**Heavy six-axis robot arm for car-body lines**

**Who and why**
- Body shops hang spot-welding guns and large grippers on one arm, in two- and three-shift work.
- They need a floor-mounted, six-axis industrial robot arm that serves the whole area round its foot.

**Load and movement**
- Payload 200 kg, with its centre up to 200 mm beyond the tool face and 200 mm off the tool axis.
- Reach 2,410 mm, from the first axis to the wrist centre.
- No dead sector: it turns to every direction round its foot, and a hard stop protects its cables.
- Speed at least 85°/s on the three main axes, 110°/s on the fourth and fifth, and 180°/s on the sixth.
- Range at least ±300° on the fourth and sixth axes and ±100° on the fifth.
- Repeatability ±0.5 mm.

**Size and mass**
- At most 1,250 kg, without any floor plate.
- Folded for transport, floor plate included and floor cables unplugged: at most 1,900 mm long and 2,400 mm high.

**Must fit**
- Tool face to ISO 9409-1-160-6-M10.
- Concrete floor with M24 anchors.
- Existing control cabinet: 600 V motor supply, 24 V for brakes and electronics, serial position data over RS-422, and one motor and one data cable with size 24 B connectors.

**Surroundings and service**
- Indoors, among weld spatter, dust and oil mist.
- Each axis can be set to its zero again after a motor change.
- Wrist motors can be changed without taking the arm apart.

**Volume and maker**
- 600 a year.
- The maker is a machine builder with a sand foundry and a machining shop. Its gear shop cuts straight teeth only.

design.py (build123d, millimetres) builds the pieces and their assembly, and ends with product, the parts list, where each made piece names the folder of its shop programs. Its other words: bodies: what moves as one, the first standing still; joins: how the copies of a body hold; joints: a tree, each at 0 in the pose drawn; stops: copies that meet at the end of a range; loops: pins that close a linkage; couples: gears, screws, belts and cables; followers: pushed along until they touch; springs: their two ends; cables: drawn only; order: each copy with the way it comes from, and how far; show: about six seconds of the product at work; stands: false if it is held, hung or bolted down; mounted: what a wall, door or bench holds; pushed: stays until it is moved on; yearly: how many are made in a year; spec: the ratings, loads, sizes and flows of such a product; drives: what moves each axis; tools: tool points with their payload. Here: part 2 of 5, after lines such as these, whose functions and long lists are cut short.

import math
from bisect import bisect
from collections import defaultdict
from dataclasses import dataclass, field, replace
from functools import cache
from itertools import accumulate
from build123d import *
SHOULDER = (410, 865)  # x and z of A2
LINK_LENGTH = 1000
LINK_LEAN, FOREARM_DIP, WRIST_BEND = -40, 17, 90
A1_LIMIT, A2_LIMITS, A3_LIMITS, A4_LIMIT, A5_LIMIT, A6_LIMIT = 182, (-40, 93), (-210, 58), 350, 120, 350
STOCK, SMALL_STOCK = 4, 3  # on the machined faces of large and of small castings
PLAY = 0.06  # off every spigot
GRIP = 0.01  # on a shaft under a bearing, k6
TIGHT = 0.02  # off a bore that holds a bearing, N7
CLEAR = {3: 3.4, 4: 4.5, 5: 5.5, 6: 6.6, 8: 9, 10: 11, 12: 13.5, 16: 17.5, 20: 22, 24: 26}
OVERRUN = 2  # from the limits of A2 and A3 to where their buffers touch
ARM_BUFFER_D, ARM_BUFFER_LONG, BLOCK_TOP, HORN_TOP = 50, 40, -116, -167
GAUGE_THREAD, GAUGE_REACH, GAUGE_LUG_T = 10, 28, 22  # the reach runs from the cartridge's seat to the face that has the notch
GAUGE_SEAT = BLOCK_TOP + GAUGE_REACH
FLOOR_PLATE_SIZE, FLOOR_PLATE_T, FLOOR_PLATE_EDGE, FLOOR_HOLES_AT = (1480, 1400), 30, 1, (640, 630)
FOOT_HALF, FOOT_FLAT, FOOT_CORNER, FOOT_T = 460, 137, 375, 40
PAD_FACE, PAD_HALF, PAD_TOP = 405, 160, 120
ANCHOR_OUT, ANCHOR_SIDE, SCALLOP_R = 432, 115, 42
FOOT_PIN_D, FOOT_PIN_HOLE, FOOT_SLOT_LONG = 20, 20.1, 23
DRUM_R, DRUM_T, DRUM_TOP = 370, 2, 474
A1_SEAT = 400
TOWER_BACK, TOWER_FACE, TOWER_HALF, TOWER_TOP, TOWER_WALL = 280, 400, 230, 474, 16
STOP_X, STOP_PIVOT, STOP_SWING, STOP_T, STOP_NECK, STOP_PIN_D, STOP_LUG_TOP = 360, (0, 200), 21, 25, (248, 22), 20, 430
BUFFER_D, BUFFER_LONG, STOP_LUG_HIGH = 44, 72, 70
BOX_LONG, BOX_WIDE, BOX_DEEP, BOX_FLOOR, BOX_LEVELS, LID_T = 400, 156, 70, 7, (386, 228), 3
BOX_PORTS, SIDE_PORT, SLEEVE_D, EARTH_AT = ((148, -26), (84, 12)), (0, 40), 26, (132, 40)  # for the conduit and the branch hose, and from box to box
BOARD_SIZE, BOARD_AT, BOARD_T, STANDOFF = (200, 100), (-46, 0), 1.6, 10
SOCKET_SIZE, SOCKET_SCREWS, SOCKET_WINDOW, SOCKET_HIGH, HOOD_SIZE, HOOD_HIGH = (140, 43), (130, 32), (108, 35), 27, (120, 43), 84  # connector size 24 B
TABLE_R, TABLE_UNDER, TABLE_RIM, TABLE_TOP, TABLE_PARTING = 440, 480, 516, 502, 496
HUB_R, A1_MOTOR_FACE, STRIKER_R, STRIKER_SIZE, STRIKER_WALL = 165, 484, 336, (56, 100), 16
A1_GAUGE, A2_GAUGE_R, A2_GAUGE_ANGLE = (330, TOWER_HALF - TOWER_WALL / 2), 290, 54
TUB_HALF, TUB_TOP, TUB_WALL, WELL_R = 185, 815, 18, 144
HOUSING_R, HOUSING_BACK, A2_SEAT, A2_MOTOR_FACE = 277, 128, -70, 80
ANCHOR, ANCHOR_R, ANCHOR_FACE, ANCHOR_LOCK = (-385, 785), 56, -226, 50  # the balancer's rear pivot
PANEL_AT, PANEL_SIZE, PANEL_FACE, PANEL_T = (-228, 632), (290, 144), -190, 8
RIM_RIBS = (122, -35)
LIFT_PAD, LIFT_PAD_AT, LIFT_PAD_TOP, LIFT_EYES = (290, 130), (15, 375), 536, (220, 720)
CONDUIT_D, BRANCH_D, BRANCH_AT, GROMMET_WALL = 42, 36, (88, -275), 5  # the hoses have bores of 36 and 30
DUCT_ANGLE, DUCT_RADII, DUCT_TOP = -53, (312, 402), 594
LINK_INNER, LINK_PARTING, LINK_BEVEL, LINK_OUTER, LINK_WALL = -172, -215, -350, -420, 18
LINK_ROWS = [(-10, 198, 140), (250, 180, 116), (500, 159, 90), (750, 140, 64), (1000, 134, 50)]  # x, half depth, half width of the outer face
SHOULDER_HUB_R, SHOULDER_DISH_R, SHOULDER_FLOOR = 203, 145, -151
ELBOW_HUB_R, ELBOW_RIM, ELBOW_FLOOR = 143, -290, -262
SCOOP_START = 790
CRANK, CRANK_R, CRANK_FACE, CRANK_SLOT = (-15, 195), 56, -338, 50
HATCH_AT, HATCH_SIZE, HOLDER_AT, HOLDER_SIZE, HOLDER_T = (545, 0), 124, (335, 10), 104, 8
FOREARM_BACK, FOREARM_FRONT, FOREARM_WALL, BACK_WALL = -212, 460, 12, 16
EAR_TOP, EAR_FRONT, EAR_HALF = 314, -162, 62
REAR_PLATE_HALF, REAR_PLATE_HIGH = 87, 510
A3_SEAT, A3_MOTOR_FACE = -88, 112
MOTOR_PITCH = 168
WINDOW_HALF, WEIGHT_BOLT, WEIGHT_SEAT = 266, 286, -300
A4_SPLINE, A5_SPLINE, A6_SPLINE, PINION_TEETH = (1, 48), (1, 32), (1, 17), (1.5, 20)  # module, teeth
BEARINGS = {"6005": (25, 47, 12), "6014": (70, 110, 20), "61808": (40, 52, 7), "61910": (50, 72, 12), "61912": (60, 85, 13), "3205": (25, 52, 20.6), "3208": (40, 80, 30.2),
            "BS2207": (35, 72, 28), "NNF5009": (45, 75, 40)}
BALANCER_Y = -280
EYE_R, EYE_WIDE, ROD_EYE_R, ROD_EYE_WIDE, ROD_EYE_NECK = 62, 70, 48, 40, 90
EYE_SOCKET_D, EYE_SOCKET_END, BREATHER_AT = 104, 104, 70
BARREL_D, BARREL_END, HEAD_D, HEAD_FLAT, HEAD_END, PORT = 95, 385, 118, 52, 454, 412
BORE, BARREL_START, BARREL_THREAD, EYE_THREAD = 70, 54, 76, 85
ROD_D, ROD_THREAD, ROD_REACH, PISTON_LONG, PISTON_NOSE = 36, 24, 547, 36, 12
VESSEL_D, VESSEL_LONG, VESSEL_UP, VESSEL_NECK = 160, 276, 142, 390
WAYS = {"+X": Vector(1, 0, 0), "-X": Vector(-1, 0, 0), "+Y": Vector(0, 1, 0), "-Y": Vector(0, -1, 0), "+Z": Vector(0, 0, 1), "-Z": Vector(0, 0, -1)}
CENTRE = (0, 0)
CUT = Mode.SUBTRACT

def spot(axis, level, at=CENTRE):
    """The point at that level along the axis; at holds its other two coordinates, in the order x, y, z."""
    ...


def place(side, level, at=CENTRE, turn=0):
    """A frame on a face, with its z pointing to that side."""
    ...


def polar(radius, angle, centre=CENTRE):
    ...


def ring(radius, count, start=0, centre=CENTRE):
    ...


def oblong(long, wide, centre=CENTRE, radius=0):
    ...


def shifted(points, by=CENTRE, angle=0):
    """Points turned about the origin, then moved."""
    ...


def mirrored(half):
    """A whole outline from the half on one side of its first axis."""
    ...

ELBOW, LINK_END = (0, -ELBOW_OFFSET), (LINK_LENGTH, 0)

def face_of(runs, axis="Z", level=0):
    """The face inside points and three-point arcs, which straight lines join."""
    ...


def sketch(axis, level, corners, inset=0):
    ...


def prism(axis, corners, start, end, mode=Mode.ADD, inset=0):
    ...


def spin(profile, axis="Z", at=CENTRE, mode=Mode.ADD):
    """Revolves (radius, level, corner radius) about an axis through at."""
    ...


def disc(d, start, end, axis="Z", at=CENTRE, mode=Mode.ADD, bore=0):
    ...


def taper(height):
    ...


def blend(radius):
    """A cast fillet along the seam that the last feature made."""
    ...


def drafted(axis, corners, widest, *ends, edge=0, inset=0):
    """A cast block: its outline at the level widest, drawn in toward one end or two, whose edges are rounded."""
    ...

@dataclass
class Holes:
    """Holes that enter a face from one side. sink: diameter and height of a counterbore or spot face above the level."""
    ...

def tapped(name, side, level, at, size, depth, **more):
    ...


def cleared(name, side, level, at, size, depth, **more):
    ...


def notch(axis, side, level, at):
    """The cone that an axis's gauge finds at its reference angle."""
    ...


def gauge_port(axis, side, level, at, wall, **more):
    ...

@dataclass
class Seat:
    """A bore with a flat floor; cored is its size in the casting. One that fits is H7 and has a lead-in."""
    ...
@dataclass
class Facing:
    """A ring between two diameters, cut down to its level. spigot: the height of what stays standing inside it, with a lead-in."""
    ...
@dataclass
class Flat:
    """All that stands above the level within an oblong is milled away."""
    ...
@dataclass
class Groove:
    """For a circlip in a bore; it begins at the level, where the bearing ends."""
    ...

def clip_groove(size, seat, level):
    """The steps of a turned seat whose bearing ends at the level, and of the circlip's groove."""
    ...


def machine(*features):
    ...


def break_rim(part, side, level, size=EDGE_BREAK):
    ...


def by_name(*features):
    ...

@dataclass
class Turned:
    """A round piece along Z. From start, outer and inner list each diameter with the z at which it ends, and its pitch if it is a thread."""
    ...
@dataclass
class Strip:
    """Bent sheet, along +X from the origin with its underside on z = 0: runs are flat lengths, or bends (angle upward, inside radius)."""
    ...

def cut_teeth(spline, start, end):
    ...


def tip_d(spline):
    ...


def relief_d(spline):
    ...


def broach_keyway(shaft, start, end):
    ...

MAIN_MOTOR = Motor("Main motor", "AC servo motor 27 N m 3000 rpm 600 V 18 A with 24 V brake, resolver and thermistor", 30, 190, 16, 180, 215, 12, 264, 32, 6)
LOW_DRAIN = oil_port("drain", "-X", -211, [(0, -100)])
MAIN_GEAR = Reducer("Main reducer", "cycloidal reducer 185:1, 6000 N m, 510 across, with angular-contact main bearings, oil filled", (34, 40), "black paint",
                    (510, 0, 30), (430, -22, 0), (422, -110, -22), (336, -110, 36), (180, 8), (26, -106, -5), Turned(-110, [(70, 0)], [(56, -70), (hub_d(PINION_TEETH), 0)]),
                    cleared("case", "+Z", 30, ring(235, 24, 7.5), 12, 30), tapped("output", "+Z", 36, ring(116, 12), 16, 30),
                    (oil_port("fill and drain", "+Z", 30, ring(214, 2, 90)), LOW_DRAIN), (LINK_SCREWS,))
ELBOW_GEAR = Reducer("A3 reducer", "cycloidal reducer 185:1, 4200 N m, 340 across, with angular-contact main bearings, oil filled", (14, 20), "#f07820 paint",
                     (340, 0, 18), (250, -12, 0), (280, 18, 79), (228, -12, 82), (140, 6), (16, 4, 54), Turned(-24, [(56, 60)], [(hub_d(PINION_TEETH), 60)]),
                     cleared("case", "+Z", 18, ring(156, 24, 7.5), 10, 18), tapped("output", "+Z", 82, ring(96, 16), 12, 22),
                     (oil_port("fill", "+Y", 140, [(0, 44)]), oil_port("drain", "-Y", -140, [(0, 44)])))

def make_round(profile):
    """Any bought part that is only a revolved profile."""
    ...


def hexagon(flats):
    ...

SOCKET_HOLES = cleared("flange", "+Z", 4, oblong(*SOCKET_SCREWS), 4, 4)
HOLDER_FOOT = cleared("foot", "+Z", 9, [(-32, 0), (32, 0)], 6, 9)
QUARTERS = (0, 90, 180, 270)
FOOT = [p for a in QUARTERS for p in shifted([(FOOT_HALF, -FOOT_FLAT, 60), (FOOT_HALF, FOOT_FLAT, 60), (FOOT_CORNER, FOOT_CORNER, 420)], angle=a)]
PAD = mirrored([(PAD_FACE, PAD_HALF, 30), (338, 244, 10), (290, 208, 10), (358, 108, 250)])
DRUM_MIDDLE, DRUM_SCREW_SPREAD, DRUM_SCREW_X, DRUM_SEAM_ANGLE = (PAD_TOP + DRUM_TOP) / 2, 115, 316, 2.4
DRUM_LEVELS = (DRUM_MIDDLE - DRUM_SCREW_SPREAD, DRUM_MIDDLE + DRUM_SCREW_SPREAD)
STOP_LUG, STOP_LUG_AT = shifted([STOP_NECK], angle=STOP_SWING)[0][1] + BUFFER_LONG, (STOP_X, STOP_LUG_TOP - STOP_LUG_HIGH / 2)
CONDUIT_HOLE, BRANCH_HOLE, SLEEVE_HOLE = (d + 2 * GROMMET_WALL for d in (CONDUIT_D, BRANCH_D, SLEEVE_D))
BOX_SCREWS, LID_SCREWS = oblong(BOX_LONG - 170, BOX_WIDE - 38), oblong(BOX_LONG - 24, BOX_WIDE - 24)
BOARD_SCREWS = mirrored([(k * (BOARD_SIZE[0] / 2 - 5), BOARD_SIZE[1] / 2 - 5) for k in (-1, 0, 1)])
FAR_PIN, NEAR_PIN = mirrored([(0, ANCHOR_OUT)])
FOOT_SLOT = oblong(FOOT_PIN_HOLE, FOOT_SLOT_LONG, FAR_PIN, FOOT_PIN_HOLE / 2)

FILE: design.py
BASE = by_name(
    Facing("foot", "-Z", 0, [CENTRE], 760, 990),
    Facing("reducer face", "+Z", A1_SEAT, [CENTRE], 410, 524),
    Seat("reducer seat", "+Z", A1_SEAT, [CENTRE], MAIN_GEAR.pilot[0], 44, MAIN_GEAR.pilot[0] - 2 * STOCK),
    tapped("reducer screws", "+Z", A1_SEAT, MAIN_GEAR.case_holes.at, 12, 28),
    Holes("drain tube", "-X", -262, [(0, A1_SEAT + LOW_DRAIN.at[0][1])], 18, 20, through=True),
    Holes("stop pin", "+X", TOWER_FACE, [STOP_PIVOT], STOP_PIN_D, 80, "ream", True),
    tapped("stop pin lock", "+Z", STOP_PIVOT[1] + 24, [(STOP_X - 26, 0)], 6, 15, through=True),
    *(tapped(f"stop buffer {side}", side, way * STOP_LUG, [STOP_LUG_AT], 16, 28) for side, way in (("+Y", -1), ("-Y", 1))),
    notch("A1", "+Z", TOWER_TOP, A1_GAUGE),
    Holes("drains", "+Z", FOOT_T, ring(320, 12, 15)[1:-1], 8.5, 20, through=True),
    cleared("anchors", "+Z", FOOT_T, [p for a in QUARTERS for p in shifted(mirrored([(ANCHOR_OUT, ANCHOR_SIDE)]), angle=a)], 24, FOOT_T),
    Holes("locating pin", "+Z", FOOT_T, [NEAR_PIN], FOOT_PIN_HOLE, FOOT_T, "ream", True),
    tapped("box screws", "+X", TOWER_FACE, [p for z in BOX_LEVELS for p in shifted(BOX_SCREWS, (0, z))], 8, TOWER_WALL, through=True),
    tapped("earth", "+X", TOWER_FACE, shifted([EARTH_AT], (0, BOX_LEVELS[1])), 8, TOWER_WALL, through=True),
    *(tapped(f"cover {side}", side, way * TOWER_HALF, [(DRUM_SCREW_X, z) for z in DRUM_LEVELS], 6, 14) for side, way in (("-Y", -1), ("+Y", 1))),
    *(tapped(f"seam {way}", "-X", -DRUM_R, [(0, z) for z in DRUM_LEVELS], 6, 19, through=True, swing=way * DRUM_SEAM_ANGLE) for way in (-1, 1)),
)
FLOOR_PLATE = by_name(
    cleared("floor anchors", "+Z", 0, mirrored([(k * FLOOR_HOLES_AT[0], FLOOR_HOLES_AT[1]) for k in (-1, 0, 1)]), 24, FLOOR_PLATE_T),
    tapped("base bolts", "+Z", 0, BASE["anchors"].at, 24, FLOOR_PLATE_T, through=True),
    Holes("locating pins", "+Z", 0, [FAR_PIN, NEAR_PIN], FOOT_PIN_D, FLOOR_PLATE_T, "ream", True),
)


def make_floor_plate():
    with BuildPart() as plate:
        prism("Z", oblong(*FLOOR_PLATE_SIZE, radius=5), -FLOOR_PLATE_T, 0)
        break_rim(plate, "+Z", 0, FLOOR_PLATE_EDGE)
        break_rim(plate, "-Z", -FLOOR_PLATE_T, FLOOR_PLATE_EDGE)
        machine(*FLOOR_PLATE.values())
    return plate.part


@cache
def base_skin():
    inside = TOWER_FACE - TOWER_WALL
    with BuildPart() as skin:
        add(drafted("Z", FOOT, -STOCK, FOOT_T, edge=5))
        spin([(0, 20), (280, 20), (280, FOOT_T), (266, FOOT_T, 12), (256, A1_SEAT + STOCK), (0, A1_SEAT + STOCK)])  # pedestal
        for angle in QUARTERS[1:]:
            add(drafted("Z", shifted(PAD, angle=angle), FOOT_T - 5, PAD_TOP, edge=6))
            blend(6)
            for at in shifted(mirrored([(ANCHOR_OUT, ANCHOR_SIDE)]), angle=angle):
                spin([(0, FOOT_T), (SCALLOP_R, FOOT_T, 6), (SCALLOP_R + taper(PAD_TOP - FOOT_T), PAD_TOP + 1), (0, PAD_TOP + 1)], at=at, mode=CUT)
        # The connector tower, with the clevis of the trailing stop and the lugs of its buffers inside
        prism("Z", mirrored([(TOWER_FACE, TOWER_HALF, 22), (TOWER_BACK, TOWER_HALF, 4), (TOWER_BACK, TOWER_HALF - TOWER_WALL, 4), (inside, TOWER_HALF - TOWER_WALL, 8)]), 20, TOWER_TOP)
        blend(8)
        prism("X", oblong(56, 68, (0, STOP_PIVOT[1] - 10), 18), TOWER_FACE - BASE["stop pin"].depth, inside + 2)
        prism("X", oblong(80, 54, STOP_PIVOT), STOP_X - STOP_T / 2 - 1, STOP_X + STOP_T / 2 + 1, CUT)
        for way in (1, -1):
            prism("Y", oblong(56, STOP_LUG_HIGH, (STOP_X + 4, STOP_LUG_AT[1]), 6), way * STOP_LUG, way * (TOWER_HALF - TOWER_WALL + 2))
        disc(2 * DRUM_R + 24, STOP_LUG_TOP + 1, TOWER_TOP, mode=CUT)
        # The post behind the drum's seam
        extrude(face_of([[polar(r, 180 + way * a) for a in (-4.5, 0, 4.5)] for r, way in ((DRUM_R, 1), (DRUM_R - 18, -1))], "Z", 30), STOP_LUG_TOP - 30, WAYS["+Z"])
        for at, hole in zip(shifted(BOX_PORTS, (0, BOX_LEVELS[1])), (CONDUIT_HOLE, BRANCH_HOLE)):
            disc(hole + 6, inside - 2, TOWER_FACE, "X", at, CUT)
    return skin.part


def base_core():
    bore = MAIN_GEAR.pilot[0] / 2 - STOCK
    return make_round([(0, -50), (396, -50), (398, -STOCK), (390, 24, 8), (253, 24, 20), (245, 330, 20), (bore, 362, 6), (bore, A1_SEAT + STOCK), (bore - 2, 450), (0, 450)])


def make_base_frame():
    with BuildPart() as base:
        add(base_skin())
        add(base_core(), mode=CUT)
        machine(*BASE.values())
        prism("Z", FOOT_SLOT, 0, FOOT_T + 0.5, CUT)
    return base.part


# The column's striker tips the lever from one buffer over to the other, so A1 stops at 183 degrees each way; there the head and the flank stand upright.
STOP_LEVER = mirrored([(*polar(28, STOP_SWING, STOP_NECK), 3), (*STOP_NECK, 8), (*polar(58, 180 - STOP_SWING, STOP_NECK), 10), (-22, 22, 21)])
STOP_EYE = Holes("pivot", "+Z", STOP_T, [CENTRE], STOP_PIN_D + 0.2, STOP_T, through=True)


def make_trailing_stop():
    with BuildPart() as lever:
        prism("Z", STOP_LEVER, 0, STOP_T)
        machine(STOP_EYE)
    return lever.part


# Each half of the drum is rolled from the seam at the back round to the tower, where its tail is bent to lie on the side wall.
DRUM_GAP, DRUM_LAND, DRUM_BEND, DRUM_TAIL, DRUM_HOLE_D = 0.1, 12, 3, 36, 7
DRUM_ARM = DRUM_R + DRUM_BEND + DRUM_T
DRUM_WRAP = 180 - math.degrees(math.asin((TOWER_HALF + DRUM_BEND + DRUM_T) / math.hypot(DRUM_ARM, DRUM_LAND)) + math.atan2(DRUM_LAND, DRUM_ARM))
DRUM = Strip(DRUM_T, DRUM_TOP - PAD_TOP, [(DRUM_WRAP - DRUM_GAP, DRUM_R), DRUM_LAND, (90 - DRUM_WRAP, DRUM_BEND), DRUM_TAIL])
DRUM_PLACES = [Rot(0, 0, way * DRUM_GAP) * Location(Plane((-DRUM_R - DRUM_T, 0, DRUM_MIDDLE), (0, -way, 0), (1, 0, 0))) for way in (1, -1)]
DRUM_HOLES = [DRUM_PLACES[0].inverse() * at * Pos(0, 0, DRUM_T) for name in ("seam 1", "cover -Y") for at in BASE[name].places()]


def make_drum_cover():
    with BuildPart() as cover:
        extrude(DRUM.edge_view(), DRUM.wide, WAYS["+Y"])
        DRUM.break_edges(cover)
        with Locations(*DRUM_HOLES):
            Cylinder(DRUM_HOLE_D / 2, 4 * DRUM_T, mode=CUT)
    return cover.part


BOX_MIDDLE = (0, (BOX_DEEP + BOX_FLOOR) / 2)
BOX = by_name(
    Flat("back", "-Z", 0, [CENTRE], (BOX_LONG + 12, BOX_WIDE + 12), SMALL_STOCK),
    Flat("rim", "+Z", BOX_DEEP, [CENTRE], (BOX_LONG + 12, BOX_WIDE + 4), SMALL_STOCK),
    *(Seat(f"port {hole}", "+Z", BOX_FLOOR, [at], hole, BOX_FLOOR + 0.5, fits=False) for at, hole in zip(BOX_PORTS, (CONDUIT_HOLE, BRANCH_HOLE))),
    Holes("side port", "+Y", BOX_WIDE / 2, [SIDE_PORT], SLEEVE_HOLE, 10, through=True),
    cleared("screws", "+Z", BOX_FLOOR, BOX_SCREWS, 8, BOX_FLOOR),
    cleared("earth", "+Z", BOX_FLOOR, [EARTH_AT], 8, BOX_FLOOR),
    tapped("lid screws", "+Z", BOX_DEEP, LID_SCREWS, 5, 13),
    tapped("standoffs", "+Z", BOX_FLOOR, shifted(BOARD_SCREWS, BOARD_AT), 3, BOX_FLOOR, through=True),
    *(feature for side, end in (("+X", BOX_LONG / 2), ("-X", -BOX_LONG / 2)) for feature in (
        Flat(f"end {side}", side, end, [(0, BOX_DEEP / 2)], (BOX_WIDE + 8, BOX_DEEP + 1)),
        tapped(f"socket {side}", side, end, shifted(SOCKET_HOLES.at, BOX_MIDDLE), 4, 10))),
)
BOX_WINDOW, BOX_END_WALL = oblong(*SOCKET_WINDOW, BOX_MIDDLE, 11), 10


def box_casting():
    x, y, post = BOX_LONG / 2 - BOX_END_WALL, BOX_WIDE / 2 - 7, 17
    quarter = [(x, y - post, 4), (x - post, y - post, 6), (x - post, y, 4)]
    with BuildPart() as box:
        add(drafted("Z", oblong(BOX_LONG + 2 * STOCK, BOX_WIDE, radius=12), -SMALL_STOCK, BOX_DEEP + SMALL_STOCK))
        add(drafted("Z", mirrored([*quarter, *((-u, v, r) for u, v, r in quarter[::-1])]), BOX_DEEP + SMALL_STOCK, BOX_FLOOR, edge=2.5), mode=CUT)
    return box.part


def make_connector_box():
    with BuildPart() as box:
        add(box_casting())
        for feature in BOX.values():
            machine(feature)
        for way in (1, -1):
            prism("X", BOX_WINDOW, way * BOX_LONG / 2, way * (BOX_LONG / 2 - BOX_END_WALL - 3), CUT)
    return box.part


LID, LID_HOLES = oblong(BOX_LONG, BOX_WIDE - 4, radius=10), cleared("screws", "+Z", LID_T, LID_SCREWS, 5, LID_T)
BOARD_HOLES = Holes("screws", "+Z", BOARD_T, BOARD_SCREWS, 3.2, BOARD_T, through=True)


def make_box_lid():
    with BuildPart() as lid:
        prism("Z", LID, 0, LID_T)
        break_rim(lid, "+Z", LID_T)
        break_rim(lid, "-Z", 0)
        machine(LID_HOLES)
    return lid.part


def make_resolver_board():
    with BuildPart() as board:
        prism("Z", oblong(*BOARD_SIZE), 0, BOARD_T)
        machine(BOARD_HOLES)
    return board.part


# ---------------------------------------------------------------- End stops and gauges


@dataclass
class EndStop:
    """A block on the link arm, with a buffer on each side that runs squarely against a horn of the next casting. spread: from the block's middle to each buffer's face."""
    axis: str
    centre: tuple
    radius: float
    angle: float
    spread: float

    def block(self):
        side = [(self.radius + k * (ARM_BUFFER_D / 2 + 1), -ARM_BUFFER_LONG, 3) for k in (1, -1)]
        return shifted(mirrored(shifted(side, angle=self.spread)), self.centre, self.angle)

    def seats(self):
        for way, side in ((1, "+Z"), (-1, "-Z")):
            angle = self.angle + way * self.spread
            x, z = shifted([self.centre], (self.radius, -way * ARM_BUFFER_LONG), -angle)[0]
            yield tapped(f"{self.axis} buffer {side}", side, z, [(x, BLOCK_TOP - ARM_BUFFER_D / 2 - 1)], 12, 24, tilt=-angle)

    def horns(self, *ends):
        """From the block's angle at each of the axis's limits: the angle of each horn's face, and the way that the buffer runs against it."""
        return [(end + way * (OVERRUN + self.spread), way) for end, way in zip(sorted(ends), (-1, 1))]


A2_STOP, A3_STOP = EndStop("A2", CENTRE, 284, -12, 14.5), EndStop("A3", LINK_END, 205, 180, 20)
A2_HORNS, A3_HORNS = A2_STOP.horns(*(90 + A2_STOP.angle - limit for limit in A2_LIMITS)), A3_STOP.horns(*(limit - 90 for limit in A3_LIMITS))

# A dial gauge or probe screws on the cartridge's nose and pushes the pin down on the moving part; the pin lies lowest in the notch, at the axis's reference angle.
GAUGE_FLATS, GAUGE_FLOOR, GAUGE_HEAD, GAUGE_LIFT, GAUGE_STROKE = 13, 1, 14, 3, 5
GAUGE_BODY = Turned(-12, [(GAUGE_THREAD, -2, 1), (8.4, 0), (16, 6), (8.4, 8), (GAUGE_THREAD, 18, 1)], edge=0.3)
GAUGE_BORE = Holes("guide", "+Z", GAUGE_FLOOR, [CENTRE], 4, GAUGE_FLOOR - GAUGE_BODY.start, "ream", True, (6, GAUGE_BODY.end - GAUGE_FLOOR))
GAUGE_PIN = Turned(GAUGE_LIFT - GAUGE_REACH, [(GAUGE_BORE.d - PLAY, GAUGE_BODY.start - 0.7), (3.2, GAUGE_BODY.start), (GAUGE_BORE.d - PLAY, GAUGE_HEAD), (5.9, GAUGE_BODY.end - 1)], edge=0.3, point=1.5)
GAUGE_SPRING = {"wire": 0.5, "outer": 5.6, "active_coils": 7, "free_length": 16, "fitted_length": GAUGE_HEAD - GAUGE_FLOOR}


def make_gauge_cartridge():
    with BuildPart() as cartridge:
        spin(GAUGE_BODY.profile())
        prism("Z", hexagon(GAUGE_FLATS), GAUGE_BODY.start, GAUGE_BODY.end, Mode.INTERSECT)
        machine(GAUGE_BORE)
    return cartridge.part


def make_gauge_pin():
    with BuildPart() as pin:
        spin(GAUGE_PIN.profile())
    return pin.part


def make_gauge_spring():
    with BuildPart() as spring:  # lifts the pin clear when the probe is off
        disc(GAUGE_SPRING["outer"], 0, GAUGE_SPRING["fitted_length"], bore=GAUGE_SPRING["outer"] - 2 * GAUGE_SPRING["wire"])
    return spring.part


# ---------------------------------------------------------------- Column

A1_FACE, A2_FACE = A1_SEAT + MAIN_GEAR.face, A2_SEAT - MAIN_GEAR.face
TUB = [(-420, 0, 420), (-374, -TUB_HALF, 40), (72, -TUB_HALF, 150), (178, -21, 60), (178, 100, 60), (74, TUB_HALF, 150), (-374, TUB_HALF, 40)]
NECK = [(120, TABLE_TOP - 4), (396, TABLE_TOP - 4), (604, 676), SHOULDER, (120, 800)]
NECK_POCKETS = [[(352, 514, 8), (386, 514, 8), (466, 580, 4), (352, 574, 8)], [(184, 506, 10), (330, 506, 10), (330, 592, 10), (250, 630, 60), (184, 696, 6)]]
A2_HORN = [(261, 0, 3), (309, 0, 6), (306, 30, 30), (*polar(271, 18), 4), (*polar(262, 17), 3)]
A2_GAUGE = polar(A2_GAUGE_R, A2_GAUGE_ANGLE, SHOULDER)
DUCT_FOOT, DUCT_MOUTH = (spot("Z", z, polar(radius, DUCT_ANGLE)) for radius, z in zip(DUCT_RADII, (TABLE_UNDER, DUCT_TOP)))
DUCT_WAY = DUCT_MOUTH - DUCT_FOOT
NECK_RIB = shifted(oblong(180, 16, radius=6), (122, 612), 36)
TUB_CORNER, BRANCH_ANGLE, BRANCH_LEVEL, A2_LEAD_PORT = (-10, -35), -68, 650, (-150, 720)
BRANCH_PORT = Pos(*TUB_CORNER) * Rot(0, 0, BRANCH_ANGLE) * place("+X", TUB[2][2] - taper(BRANCH_LEVEL - TABLE_TOP - 20), (0, BRANCH_LEVEL))
ANCHOR_D, ANCHOR_DEEP = 50, 100
COLUMN = by_name(
    Facing("hub face", "-Z", A1_FACE, [CENTRE], 160, 2 * HUB_R + 10),
    Seat("hub bore", "-Z", A1_FACE, [CENTRE], MAIN_GEAR.spigot[0], 54, MAIN_GEAR.spigot[0] - 2 * STOCK),
    Facing("A1 motor face", "+Z", A1_MOTOR_FACE, [CENTRE], 160, 264),
    cleared("A1 screws", "+Z", A1_FACE + 27, MAIN_GEAR.output_holes.at, 16, 27, sink=(31, 22)),
    tapped("A1 motor screws", "+Z", A1_MOTOR_FACE, MAIN_MOTOR.bolts(), 12, 23),
    gauge_port("A1", "+Z", TABLE_TOP, A1_GAUGE, TABLE_TOP - TABLE_UNDER),
    tapped("lifting threads", "+Z", LIFT_PAD_TOP, oblong(*LIFT_EYES, (LIFT_PAD_AT[0], 0)), 20, 36),  # for the eyes or fork pockets that carry the whole robot
    *(tapped(f"pad {angle}", "+X", TABLE_R - 8, [(0, LIFT_PAD_TOP - 11)], 8, 16, swing=angle) for side in (-90, 90) for angle in (side - 12, side, side + 12)),
    tapped("spout", "+X", TABLE_R - 28, [(way * 30, LIFT_PAD_TOP) for way in (1, -1)], 10, 14, swing=DUCT_ANGLE),
    Holes("drains", "+Z", TABLE_TOP, [polar(390, angle) for angle in (48, 135, 225, 335)], 8.5, TABLE_TOP - TABLE_UNDER, through=True),
    Holes("branch hole", "+Z", TABLE_TOP, [BRANCH_AT], BRANCH_HOLE, TABLE_TOP - TABLE_UNDER, through=True),
    Facing("reducer face", "-Y", A2_SEAT, [SHOULDER], 410, MAIN_GEAR.flange[0] + 3),
    Seat("reducer seat", "-Y", A2_SEAT, [SHOULDER], MAIN_GEAR.pilot[0], 42, MAIN_GEAR.pilot[0] - 2 * STOCK),
    tapped("reducer screws", "-Y", A2_SEAT, shifted(MAIN_GEAR.case_holes.at, SHOULDER), 12, 28),
    gauge_port("A2", "+Y", GAUGE_SEAT, A2_GAUGE, GAUGE_LUG_T),
    Facing("anchor face", "-Y", ANCHOR_FACE, [ANCHOR], 0, 120),
    Seat("anchor bore", "-Y", ANCHOR_FACE, [ANCHOR], ANCHOR_D, ANCHOR_DEEP + 2),
    tapped("anchor lock", "+Z", ANCHOR[1] + ANCHOR_R, [(ANCHOR[0], ANCHOR_FACE + ANCHOR_LOCK)], 10, 33, through=True),
    tapped("panel screws", "-Y", PANEL_FACE, oblong(PANEL_SIZE[0] - 20, PANEL_SIZE[1] - 20, PANEL_AT), 6, 14),
    Facing("A2 motor face", "+Y", A2_MOTOR_FACE, [SHOULDER], 160, 272),
    Seat("A2 motor seat", "+Y", A2_MOTOR_FACE, [SHOULDER], MAIN_MOTOR.spigot, 35, MAIN_MOTOR.spigot - 2 * STOCK),
    tapped("A2 motor screws", "+Y", A2_MOTOR_FACE, MAIN_MOTOR.bolts(SHOULDER), 12, 23),
    Seat("screw ways", "+Y", A2_MOTOR_FACE, shifted(MAIN_GEAR.output_holes.at, SHOULDER), 26, 35, fits=False),  # the link arm's screws go in through these
)


def duct(d, before, after):
    """A cylinder along the slanted cable duct in the column's table."""
    return Solid.make_cylinder(d / 2, DUCT_WAY.length + before + after, Plane(DUCT_FOOT - DUCT_WAY.normalized() * before, z_dir=DUCT_WAY))


def duct_spout():
    with BuildPart() as spout:
        add(duct(88, 30, 0))
        fillet(spout.edges().filter_by(GeomType.CIRCLE).sort_by(Axis.Z)[-1], 8)
        split(bisect_by=Plane.XY.offset(TABLE_UNDER + 5))
        add(drafted("Z", shifted(oblong(110, 100, (TABLE_R - 82, 0), 16), angle=DUCT_ANGLE), TABLE_TOP - 4, 556, edge=10))
    return spout.part


def lifting_pad(way):
    with BuildPart() as pad:
        add(drafted("Z", oblong(*LIFT_PAD, (LIFT_PAD_AT[0], way * LIFT_PAD_AT[1]), 20), TABLE_TOP - 4, LIFT_PAD_TOP, edge=6))
        spin([(0, TABLE_UNDER), (TABLE_R - 7, TABLE_UNDER), (TABLE_R - 8.5, LIFT_PAD_TOP + 1, 6), (0, LIFT_PAD_TOP + 1)], mode=Mode.INTERSECT)
    return pad.part


@cache
def column_skin():
    front, back = A2_SEAT - STOCK, A2_MOTOR_FACE + STOCK
    with BuildPart() as skin:
        spin([(0, A1_FACE - STOCK), (HUB_R, A1_FACE - STOCK), (HUB_R + 4, TABLE_UNDER, 16), (TABLE_R - 0.5, TABLE_UNDER, 5), (TABLE_R, TABLE_PARTING), (TABLE_R - 0.6, TABLE_RIM, 6),
              (TABLE_R - 14, TABLE_RIM, 6), (TABLE_R - 18, TABLE_TOP, 5), (0, TABLE_TOP)])
        add(drafted("Z", TUB, TABLE_TOP - 4, TUB_TOP, edge=30))
        blend(5)
        add([duct_spout(), lifting_pad(1), lifting_pad(-1)])
        prism("Y", NECK, -60, 104)
        for pocket in NECK_POCKETS:
            prism("Y", pocket, -62, 12, CUT)
            prism("Y", pocket, 32, 106, CUT)
        spin([(0, front), (HOUSING_R, front), (HOUSING_R - 4, 112, 50), (WELL_R + 2, HOUSING_BACK, 8), (WELL_R + 1, 108), (0, 108)], "Y", SHOULDER)
        spin([(0, back), (WELL_R, back, 4), (WELL_R + 1, 108), (0, 108)], "Y", SHOULDER, CUT)
        prism("Y", NECK_RIB, -140, -50)
        for angle in RIM_RIBS:
            spin([(0, front), (25, front), (25, 50, 20), (0, 50)], "Y", polar(HOUSING_R + 3, angle, SHOULDER))
            blend(12)
        for angle, way in A2_HORNS:
            prism("Y", shifted([(u, way * v, r) for u, v, r in A2_HORN], SHOULDER, angle), HORN_TOP, -20)
        prism("Y", shifted(mirrored([(-11, 32, 3), (-28, 35, 3)]), A2_GAUGE, A2_GAUGE_ANGLE), GAUGE_SEAT - 4, -50)
        prism("Y", shifted(mirrored([(26, 14, 12), (-29, 40, 3)]), A2_GAUGE, A2_GAUGE_ANGLE), GAUGE_SEAT - GAUGE_LUG_T, GAUGE_SEAT)
        spin([(0, -88), (ANCHOR_R, -88, 30), (ANCHOR_R, ANCHOR_FACE - STOCK, 3), (0, ANCHOR_FACE - STOCK)], "Y", ANCHOR)
        blend(12)
        prism("Y", oblong(PANEL_SIZE[0] + 8, PANEL_SIZE[1] + 8, PANEL_AT, 12), PANEL_FACE, -150)
        add(duct(CONDUIT_HOLE, 36, 1), mode=CUT)
        striker = oblong(*STRIKER_SIZE, (-STRIKER_R, 0), 5)  # strikes the trailing stop, and is hollow so that it freezes with the table
        add(drafted("Z", striker, TABLE_UNDER + 2, STOP_LUG_TOP + 8, edge=3))
        blend(5)
        add(drafted("Z", striker, STOP_LUG_TOP + 8, TABLE_UNDER, edge=2.5, inset=STRIKER_WALL), mode=CUT)
    return skin.part


@cache
def column_cores():
    bore, seat = MAIN_GEAR.spigot[0] / 2 - STOCK, MAIN_GEAR.pilot[0] / 2 - STOCK
    with BuildPart() as room:
        add(drafted("Z", TUB, TABLE_TOP + 2, TUB_TOP - TUB_WALL, edge=14, inset=TUB_WALL))
        disc(2 * HOUSING_R - 2, A2_SEAT - STOCK + 1, 120, "Y", SHOULDER, CUT)
        spin([(0, 390), (bore - 1, 390), (bore, A1_FACE - STOCK), (bore, A1_MOTOR_FACE + STOCK), (WELL_R - 6, A1_MOTOR_FACE + STOCK), (WELL_R, 690), (WELL_R, 990), (0, 990)])
        disc(108, -250, ANCHOR_FACE + ANCHOR_DEEP + 10, "Y", ANCHOR, CUT)
        disc(ANCHOR_D - 2 * STOCK, -290, -100, "Y", ANCHOR)
        for at in COLUMN["panel screws"].at:
            disc(24, PANEL_FACE, -156, "Y", at, CUT)
        prism("Y", oblong(PANEL_SIZE[0] - 44, PANEL_SIZE[1] - 16, PANEL_AT, 12), PANEL_FACE - 20, -140)
        with Locations(BRANCH_PORT):
            Cylinder(BRANCH_HOLE / 2, 60)
        disc(SLEEVE_HOLE, 130, 210, "Y", A2_LEAD_PORT)
    with BuildPart() as gear_room:
        spin([(0, -190), (seat, -190), (seat, -34), (243, -28), (252, -17), (250, 71), (232, 92), (WELL_R + 31, 99), (WELL_R + 22, 91), (WELL_R + 20, 54), (WELL_R + 12, 46),
              (bore, 46), (bore, 240), (0, 240)], "Y", SHOULDER)
    return [room.part, gear_room.part]


def make_column():
    with BuildPart() as column:
        add(column_skin())
        add(column_cores(), mode=CUT)
        machine(*COLUMN.values())
        break_rim(column, "-Z", A1_FACE)
        break_rim(column, "-Y", ANCHOR_FACE)
    return column.part


PANEL_OUTLINE, PANEL_SOCKET = oblong(*PANEL_SIZE, radius=8), (100, 0)
PANEL = by_name(
    cleared("screws", "+Z", PANEL_T, oblong(PANEL_SIZE[0] - 20, PANEL_SIZE[1] - 20), 6, PANEL_T),
    tapped("socket", "+Z", PANEL_T, shifted(SOCKET_HOLES.at, PANEL_SOCKET, 90), 4, PANEL_T, through=True),
    tapped("couplings", "+Z", PANEL_T, [(-104, 34), (-62, 22), (-4, 42)], 16, PANEL_T, through=True, fine=1.5),
    tapped("round sockets", "+Z", PANEL_T, [(-102, -30), (-60, -36), (-4, -20)], 20, PANEL_T, through=True, fine=1.5),
)


def make_connector_plate():
    with BuildPart() as plate:
        prism("Z", PANEL_OUTLINE, 0, PANEL_T)
        prism("Z", shifted(oblong(*SOCKET_WINDOW, radius=3), PANEL_SOCKET, 90), 0, PANEL_T, CUT)
        machine(*PANEL.values())
    return plate.part


INPUT_PINION, A3_PINION = (Turned(MAIN_MOTOR.shoulder, [(52, 76), (relief_d(PINION_TEETH), end - 30), (tip_d(PINION_TEETH), end)], [(MAIN_MOTOR.shaft, 58), (40, 66), (CLEAR[12], end)])
                           for end in (146, 206))


def motor_pinion(shape):
    with BuildPart() as pinion:
        spin(shape.profile())
        cut_teeth(PINION_TEETH, shape.outer[1][1], shape.end)
        broach_keyway(MAIN_MOTOR.shaft, shape.start, shape.inner[0][1])
    return pinion.part


def make_input_pinion():
    return motor_pinion(INPUT_PINION)


def make_a3_pinion():
    return motor_pinion(A3_PINION)


# ---------------------------------------------------------------- Link arm

A3_FACE = A3_SEAT - ELBOW_GEAR.face
HATCH_SCREWS, HOLDER_SCREWS, CRANK_SCREWS = oblong(HATCH_SIZE - 20, HATCH_SIZE - 20), oblong(HOLDER_SIZE - 24, HOLDER_SIZE - 28), ring(29, 3, 60)
CRANK_WEB = [(-10, 141), (60, 126, 30), (190, 167), (190, 172), (-10, 188)]  # ties the crank's outer cheek to the rear wall
LINK_ARM = by_name(
    Facing("shoulder face", "+Y", A2_FACE, [CENTRE], 160, 2 * SHOULDER_HUB_R + 8),
    Seat("shoulder bore", "+Y", A2_FACE, [CENTRE], MAIN_GEAR.spigot[0], A2_FACE - SHOULDER_FLOOR + 2, MAIN_GEAR.spigot[0] - 2 * STOCK),
    Facing("elbow face", "+Y", A3_FACE, [LINK_END], 120, 2 * ELBOW_HUB_R + 8),
    Seat("elbow seat", "+Y", A3_FACE, [LINK_END], ELBOW_GEAR.spigot[0], 8, ELBOW_GEAR.spigot[0] - 2 * STOCK - 2),
    tapped("shoulder screws", "+Y", A2_FACE, shifted(MAIN_GEAR.output_holes.at, angle=LINK_LEAN), 16, 33),
    *(notch(stop.axis, "+Y", BLOCK_TOP, polar(radius, stop.angle, stop.centre)) for stop, radius in ((A2_STOP, A2_GAUGE_R), (A3_STOP, A3_STOP.radius))),
    *A2_STOP.seats(), *A3_STOP.seats(),
    cleared("elbow screws", "-Y", ELBOW_FLOOR, shifted(ELBOW_GEAR.output_holes.at, LINK_END), 12, A3_FACE - ELBOW_FLOOR, sink=(25, 9)),
    Facing("crank face", "-Y", CRANK_FACE, [CRANK], 0, 80),
    Seat("crank bore", "-Y", CRANK_FACE, [CRANK], 35, 118),
    tapped("crank screws", "-Y", CRANK_FACE, shifted(CRANK_SCREWS, CRANK), 6, 13),
    tapped("hatch screws", "-Y", LINK_OUTER, shifted(HATCH_SCREWS, HATCH_AT), 6, LINK_WALL + 1, through=True),
    tapped("holder screws", "-Y", LINK_OUTER, shifted(HOLDER_SCREWS, HOLDER_AT), 6, LINK_WALL + 1, through=True),
)


def link_section(x, half, flat, inset=0):
    return sketch("X", x, mirrored([(LINK_INNER, half - taper(LINK_PARTING - LINK_INNER), 26), (LINK_PARTING, half),
                                    (LINK_BEVEL, half - taper(LINK_BEVEL - LINK_PARTING), 40), (LINK_OUTER, flat, 26)]), inset)


def shoulder_hub():
    with BuildPart() as hub:
        spin([(0, A2_FACE + STOCK), (SHOULDER_HUB_R - 3, A2_FACE + STOCK), (SHOULDER_HUB_R, LINK_PARTING), (SHOULDER_HUB_R - 0.5, LINK_PARTING - 13, 10), (0, LINK_PARTING - 13)], "Y")
        spin([(0, LINK_INNER - 12), (CRANK_R + 1, LINK_INNER - 12, 20), (CRANK_R + 3, LINK_PARTING), (CRANK_R, CRANK_FACE - 2, 10), (0, CRANK_FACE - 2)], "Y", CRANK)
    return hub.part


def elbow_hub():
    with BuildPart() as hub:
        spin([(0, A3_FACE + STOCK), (ELBOW_HUB_R - 1.3, A3_FACE + STOCK), (ELBOW_HUB_R, LINK_PARTING), (ELBOW_HUB_R - 2, ELBOW_RIM, 5), (0, ELBOW_RIM)], "Y", LINK_END)
    return hub.part


@cache
def link_skin():
    with BuildPart() as skin:
        loft([link_section(*row) for row in LINK_ROWS])
        add([shoulder_hub(), elbow_hub()])
        for stop in (A2_STOP, A3_STOP):
            prism("Y", stop.block(), LINK_INNER - 5, BLOCK_TOP)
            blend(3)
    return skin.part


@cache
def link_core():
    """The room inside, with the open lower end, the scoop at the elbow, the dishes in both hubs and the slot for the rod eye."""
    beyond, bore = LINK_OUTER - 20, MAIN_GEAR.spigot[0] / 2 - STOCK
    with BuildPart() as core:
        loft([link_section(*row, LINK_WALL) for row in LINK_ROWS])
        prism("Y", [(-240, -270), (-6, -270), (42, 270), (-240, 270)], beyond, LINK_PARTING - 2)
        prism("Z", [(SCOOP_START - 6, beyond), (SCOOP_START + 36, ELBOW_RIM - 36, 110), (LINK_LENGTH - 20, ELBOW_RIM + 8, 100), (1170, ELBOW_RIM + 8), (1170, beyond)], -170, 170)
        add([shoulder_hub(), elbow_hub()], mode=CUT)
        prism("Y", CRANK_WEB, CRANK_FACE + 2, BALANCER_Y - CRANK_SLOT / 2, CUT)
        spin([(0, -60), (bore - 1, -60), (bore, A2_FACE + STOCK), (bore, SHOULDER_FLOOR), (SHOULDER_DISH_R - 3, SHOULDER_FLOOR, 8), (SHOULDER_DISH_R, -240), (0, -240)], "Y")
        spin([(0, ELBOW_FLOOR + 6), (68, ELBOW_FLOOR + 6, 5), (72, ELBOW_FLOOR - 8, 4), (ELBOW_HUB_R - 17, ELBOW_FLOOR - 8, 6), (ELBOW_HUB_R - 13, -300), (0, -300)], "Y", LINK_END)
        prism("Y", shifted([(-150, -64), (64, -64, 40), (64, -4), (126, 62), (-150, 70)], CRANK), BALANCER_Y - CRANK_SLOT / 2, BALANCER_Y + CRANK_SLOT / 2)
        disc(28, BALANCER_Y, -60, "Y", CRANK)  # to drive the crank pin out
        prism("Y", oblong(84, 84, HATCH_AT, 14), beyond, LINK_OUTER + 30)
    return core.part


def elbow_pocket():
    neck, floor = LINK_ARM["elbow seat"].cored / 2, ELBOW_FLOOR + 22
    with BuildPart() as pocket:
        spin([(0, A3_FACE + 40), (neck, A3_FACE + 40), (neck, A3_FACE - 14), (81, A3_FACE - 18, 8), (81, floor, 12), (0, floor)], "Y", LINK_END)
    return pocket.part


def make_link_arm():
    with BuildPart() as link:
        add(link_skin())
        add([link_core(), elbow_pocket()], mode=CUT)
        machine(*LINK_ARM.values())
    return link.part


HATCH, HATCH_HOLES = oblong(HATCH_SIZE, HATCH_SIZE, radius=5), cleared("screws", "+Z", LID_T, HATCH_SCREWS, 6, LID_T)
HOLDER_OUTLINE = oblong(HOLDER_SIZE, HOLDER_SIZE, radius=8)
HOLDER_PLATE = by_name(cleared("screws", "+Z", HOLDER_T, HOLDER_SCREWS, 6, HOLDER_T), tapped("holder", "+Z", HOLDER_T, HOLDER_FOOT.at, 6, HOLDER_T, through=True))


def make_hatch():
    with BuildPart() as hatch:
        prism("Z", HATCH, 0, LID_T)
        machine(HATCH_HOLES)
    return hatch.part


def make_holder_plate():
    with BuildPart() as plate:
        prism("Z", HOLDER_OUTLINE, 0, HOLDER_T)
        machine(*HOLDER_PLATE.values())
    return plate.part


# ---------------------------------------------------------------- Balancer

# The pins lie 603 apart with the link arm upright, 837 at its forward limit and 869 with the buffer squeezed flat; the piston runs free from 597 to 874.
(PIN_D, EYE_BORE, EYE_BEARING), (JOURNAL_D, REAR_BORE, REAR_BEARING) = BEARINGS["BS2207"], BEARINGS["NNF5009"]

SEAL_NECK = BARREL_THREAD - 3.8
# The barrel turns in the rear eye until the head's oil port stands upward, and a lock ring holds it there.
EYE_SOCKET = Turned(BARREL_START - 4, [(EYE_SOCKET_D, EYE_SOCKET_END)], [(74, BARREL_START - 2), (82, EYE_SOCKET_END - 25), (EYE_THREAD + 1, EYE_SOCKET_END - 20), (EYE_THREAD, EYE_SOCKET_END - 2, 2),
                                                                     (EYE_THREAD + 1, EYE_SOCKET_END)])
BARREL = Turned(BARREL_START, [(79, EYE_SOCKET_END - 22), (EYE_THREAD, EYE_SOCKET_END + 18, 2), (81.8, EYE_SOCKET_END + 22), (BARREL_D, BARREL_END)],
                [(BORE, BARREL_END - 28), (77, BARREL_END - 23), (BARREL_THREAD, BARREL_END - 6, 2), (77, BARREL_END)], edge=1)
# Grooves in the head and in the piston: diameter, start, width
ROD_GUIDE, BUFFER_SEAL, ROD_SEAL, WIPER = (ROD_D + 3, HEAD_END - 35, 10), (ROD_D + 8, HEAD_END - 22, 4), (ROD_D + 8, HEAD_END - 15, 6), (ROD_D + 8, HEAD_END - 6, 4)
PISTON_GUIDE, PISTON_SEAL = (BORE - 3, 4 - ROD_REACH, 15), (BORE - 10, 24 - ROD_REACH, 8)
SEAL_GAP = 0.4  # only the guide bands touch the rod and the bore


def grooved(land, *grooves):
    return [step for d, start, wide in grooves for step in ((land, start), (d, start + wide))]


HEAD = Turned(BARREL_END - 22, [(BARREL_THREAD, BARREL_END - 4, 2), (SEAL_NECK, BARREL_END), (HEAD_D, HEAD_END - 10), (74, HEAD_END)],
              [(46, PORT + 4), *grooved(ROD_D + SEAL_GAP, ROD_GUIDE, BUFFER_SEAL, ROD_SEAL, WIPER), (ROD_D + SEAL_GAP, HEAD_END)])
HEAD_PORTS = by_name(
    Flat("top flat", "+X", HEAD_FLAT, [(0, PORT + 2)], (60, 64), HEAD_D / 2 - HEAD_FLAT),
    tapped("oil port", "+X", HEAD_FLAT, [(0, PORT)], 22, 17, fine=1.5),
    Holes("oil way", "+X", HEAD_FLAT, [(0, PORT - 3)], 12, 32, through=True),
    Flat("side flat", "+Y", HEAD_FLAT, [(0, PORT + 2)], (60, 64), HEAD_D / 2 - HEAD_FLAT),
    tapped("gauge port", "+Y", HEAD_FLAT, [(0, PORT)], 14, 14, fine=1.5),
    Holes("gauge way", "+Y", HEAD_FLAT, [(0, PORT)], 5, 32, through=True),
)
PISTON_FACE = PISTON_LONG - ROD_REACH
PISTON = Turned(-ROD_REACH, [*grooved(BORE - SEAL_GAP, PISTON_GUIDE, PISTON_SEAL), (BORE - SEAL_GAP, PISTON_FACE), (42, PISTON_FACE + PISTON_NOSE)],
                [(ROD_THREAD + 1, 2 - ROD_REACH), (ROD_THREAD, PISTON_FACE + 1, 2), (ROD_THREAD + 1, PISTON_FACE + PISTON_NOSE)])
PISTON_PIN_HOLES = Holes("pin spanner", "-Z", PISTON.start, ring(22, 2), 6, 7)
PISTON_ROD = Turned(1 - ROD_REACH, [(ROD_THREAD, PISTON_FACE, 2), (21, PISTON.end - 8), (ROD_THREAD + 1 - PLAY, PISTON.end - 4), (21, PISTON.end), (ROD_D, -ROD_EYE_NECK),
                                    (21, 4 - ROD_EYE_NECK), (ROD_THREAD, 30 - ROD_EYE_NECK, 2)], edge=1)
TOMMY_HOLE = Holes("tommy bar", "+X", ROD_D / 2, [(0, -ROD_EYE_NECK - 26)], 8, ROD_D, through=True)
REAR_EYE = by_name(
    Facing("outer face", "+Y", EYE_WIDE / 2 - 2, [CENTRE], 0, 86),
    Seat("bearing seat", "+Y", EYE_WIDE / 2 - 2, [CENTRE], REAR_BORE - TIGHT, EYE_WIDE / 2 - 2 + REAR_BEARING / 2, 66),
    Groove("circlip", "+Y", REAR_BEARING / 2, REAR_BORE),
    tapped("breather", "+Y", EYE_SOCKET_D / 2 - 3, [(0, BREATHER_AT)], 14, 10, through=True, sink=(32, 4), fine=1.5),
    Flat("strap land", "+X", EYE_R - 2, [(0, 32)], (76, 100), 2),
    tapped("strap screws", "+X", EYE_R - 2, [(-15, 44), (15, 44)], 8, 15),
)
ROD_EYE_OUTLINE = [[polar(ROD_EYE_R, a) for a in (-35, 90, 215)], [(-22, -ROD_EYE_NECK)], [(22, -ROD_EYE_NECK)]]
ROD_EYE = by_name(
    Seat("bore", "+Y", ROD_EYE_WIDE / 2, [CENTRE], 62, ROD_EYE_WIDE + 0.5, fits=False),
    Seat("bearing seat", "+Y", ROD_EYE_WIDE / 2, [CENTRE], EYE_BORE - TIGHT, (ROD_EYE_WIDE + EYE_BEARING) / 2, 62),
    Groove("circlip", "+Y", EYE_BEARING / 2, EYE_BORE),
    tapped("set screw", "+Y", ROD_EYE_WIDE / 2, [(0, 16 - ROD_EYE_NECK)], 6, 9, through=True),
    tapped("rod thread", "-Z", -ROD_EYE_NECK, [CENTRE], ROD_THREAD, 33, fine=2),
)
ANCHOR_REACH = ANCHOR_FACE - BALANCER_Y
ANCHOR_ROOT, ANCHOR_NECK = ANCHOR_D + 0.06, ANCHOR_D - 5
ANCHOR_CLIP = ANCHOR_REACH + REAR_BEARING / 2
ANCHOR_PIN = Turned(-ANCHOR_DEEP, [(ANCHOR_ROOT, -ANCHOR_LOCK - 5.5), (ANCHOR_NECK, 5.5 - ANCHOR_LOCK), (ANCHOR_ROOT, 0), (58, ANCHOR_CLIP - REAR_BEARING - 4), (53, ANCHOR_CLIP - REAR_BEARING),
                                   *clip_groove(JOURNAL_D, JOURNAL_D + GRIP, ANCHOR_CLIP), (JOURNAL_D + GRIP, ANCHOR_CLIP + 7)], edge=1)
# The rear eye's bearing locates the cylinder, so the rod eye's floats between its spacers, on a hardened g6 pin that slides in by hand and is held by three screws.
CRANK_PIN_PLAY = 0.02
CRANK_PIN = Turned(-115, [(PIN_D - CRANK_PIN_PLAY, 0), (76, 6)], edge=1)
CRANK_PIN_HOLES = cleared("screws", "+Z", CRANK_PIN.end, CRANK_SCREWS, 6, CRANK_PIN.end)
CRANK_SPACER = Turned(EYE_BEARING / 2, [(44, CRANK_SLOT / 2 - 0.8)], [(PIN_D + 0.2, CRANK_SLOT / 2 - 0.8)])
STRAP = Strip(6, 56, [44, (90, 8), 112, (-45, 8), 46, (-45, 8), 190])
STRAP_UPRIGHT = list(STRAP.stations())[2][0]
STRAP_STUD = cleared("vessel stud", "-X", STRAP_UPRIGHT[0] - STRAP.t, [(0, VESSEL_UP - REAR_EYE["strap land"].level)], 10, STRAP.t)
STRAP_HOLES = Holes("screws", "+Z", STRAP.t, mirrored([(14, 15)]), 11, STRAP.t, through=True)  # wide enough for half a turn of the barrel each way


def rear_eye_skin():
    with BuildPart() as skin:
        add(drafted("Y", [(EYE_R, BREATHER_AT + 8, 8), (-EYE_R + 6, BREATHER_AT + 8, 8), (-EYE_R - 4, -EYE_R, EYE_R - 2), (EYE_R, -EYE_R, EYE_R - 2)], 0, -EYE_WIDE / 2, EYE_WIDE / 2, edge=5))
        spin([(0, 40), (30, 40), (EYE_SOCKET_D / 2, 50, 12), (EYE_SOCKET_D / 2, EYE_SOCKET_END + SMALL_STOCK), (0, EYE_SOCKET_END + SMALL_STOCK)])
    return skin.part


def rear_eye_cores():
    with BuildPart() as core:
        disc(REAR_EYE["bearing seat"].cored, -60, 60, "Y")
    with BuildPart() as socket:
        disc(EYE_SOCKET.inner[0][0], EYE_SOCKET.start, EYE_SOCKET_END + 60)
    return [core.part, socket.part]


def make_rear_eye():
    with BuildPart() as eye:
        add(rear_eye_skin())
        add(rear_eye_cores(), mode=CUT)
        spin([(0, EYE_SOCKET.start + 1), *EYE_SOCKET.side(True)[2:], (EYE_R, EYE_SOCKET_END), (EYE_R, EYE_SOCKET_END + 10), (0, EYE_SOCKET_END + 10)], mode=CUT)
        machine(*REAR_EYE.values())
    return eye.part


def make_barrel():
    with BuildPart() as barrel:
        spin(BARREL.profile())
    return barrel.part


def make_cylinder_head():
    with BuildPart() as head:
        spin(HEAD.profile())
        machine(*HEAD_PORTS.values())
    return head.part


def make_piston():
    with BuildPart() as piston:
        spin(PISTON.profile())
        machine(PISTON_PIN_HOLES)
    return piston.part


def make_piston_rod():
    with BuildPart() as rod:
        spin(PISTON_ROD.profile())
        machine(TOMMY_HOLE)
    return rod.part


def make_rod_eye():
    with BuildPart() as eye:
        extrude(face_of(ROD_EYE_OUTLINE, "Y"), ROD_EYE_WIDE / 2, both=True)
        machine(*ROD_EYE.values())
    return eye.part


def make_anchor_pin():
    with BuildPart() as pin:
        spin(ANCHOR_PIN.profile())
    return pin.part


def make_crank_pin():
    with BuildPart() as pin:
        spin(CRANK_PIN.profile())
        machine(CRANK_PIN_HOLES)
    return pin.part


def make_crank_spacer():
    with BuildPart() as spacer:
        spin(CRANK_SPACER.profile())
    return spacer.part


def make_vessel_guard():
    with BuildPart() as strap:
        extrude(STRAP.edge_view(), STRAP.wide, WAYS["+Y"])
        machine(STRAP_HOLES, STRAP_STUD)
    return strap.part


# ---------------------------------------------------------------- Forearm

WRIST_MOTORS = {"A4": (0, MOTOR_PITCH), "A6": CENTRE, "A5": (0, -MOTOR_PITCH)}
A3_GAUGE = polar(A3_STOP.radius, -90, ELBOW)
WEIGHT_BOLTS, WEIGHT_DOWELS = mirrored([(0, WEIGHT_BOLT)]), mirrored([(30, WEIGHT_BOLT - 8)])
WRIST_BOLTS = [polar(103.5, side + angle) for side in (0, 180) for angle in range(-30, 31, 12)]
WRIST_SPIGOT, WRIST_FLANGE_T = 190, 17
PULLEY_CASE_D, PULLEY_CASE_FLANGE, PULLEY_CASE_SCREWS, BULKHEAD_BOSS = 95, 120, ring(54, 6), (130, 26)
REAR_PLATE_SEAT = FOREARM_BACK + 11
REAR_QUARTER = [(y, z - taper(y), radius) for y, z, radius in ((REAR_PLATE_HALF, REAR_PLATE_HIGH / 2, 4), (EAR_HALF, REAR_PLATE_HIGH / 2, 4), (EAR_HALF, EAR_TOP, 9))]
REAR_OUTLINE = mirrored([*REAR_QUARTER, (0, EAR_TOP), *((-y, z, radius) for y, z, radius in REAR_QUARTER[::-1])])
GUARD_SCREWS = mirrored([(0, 26)])
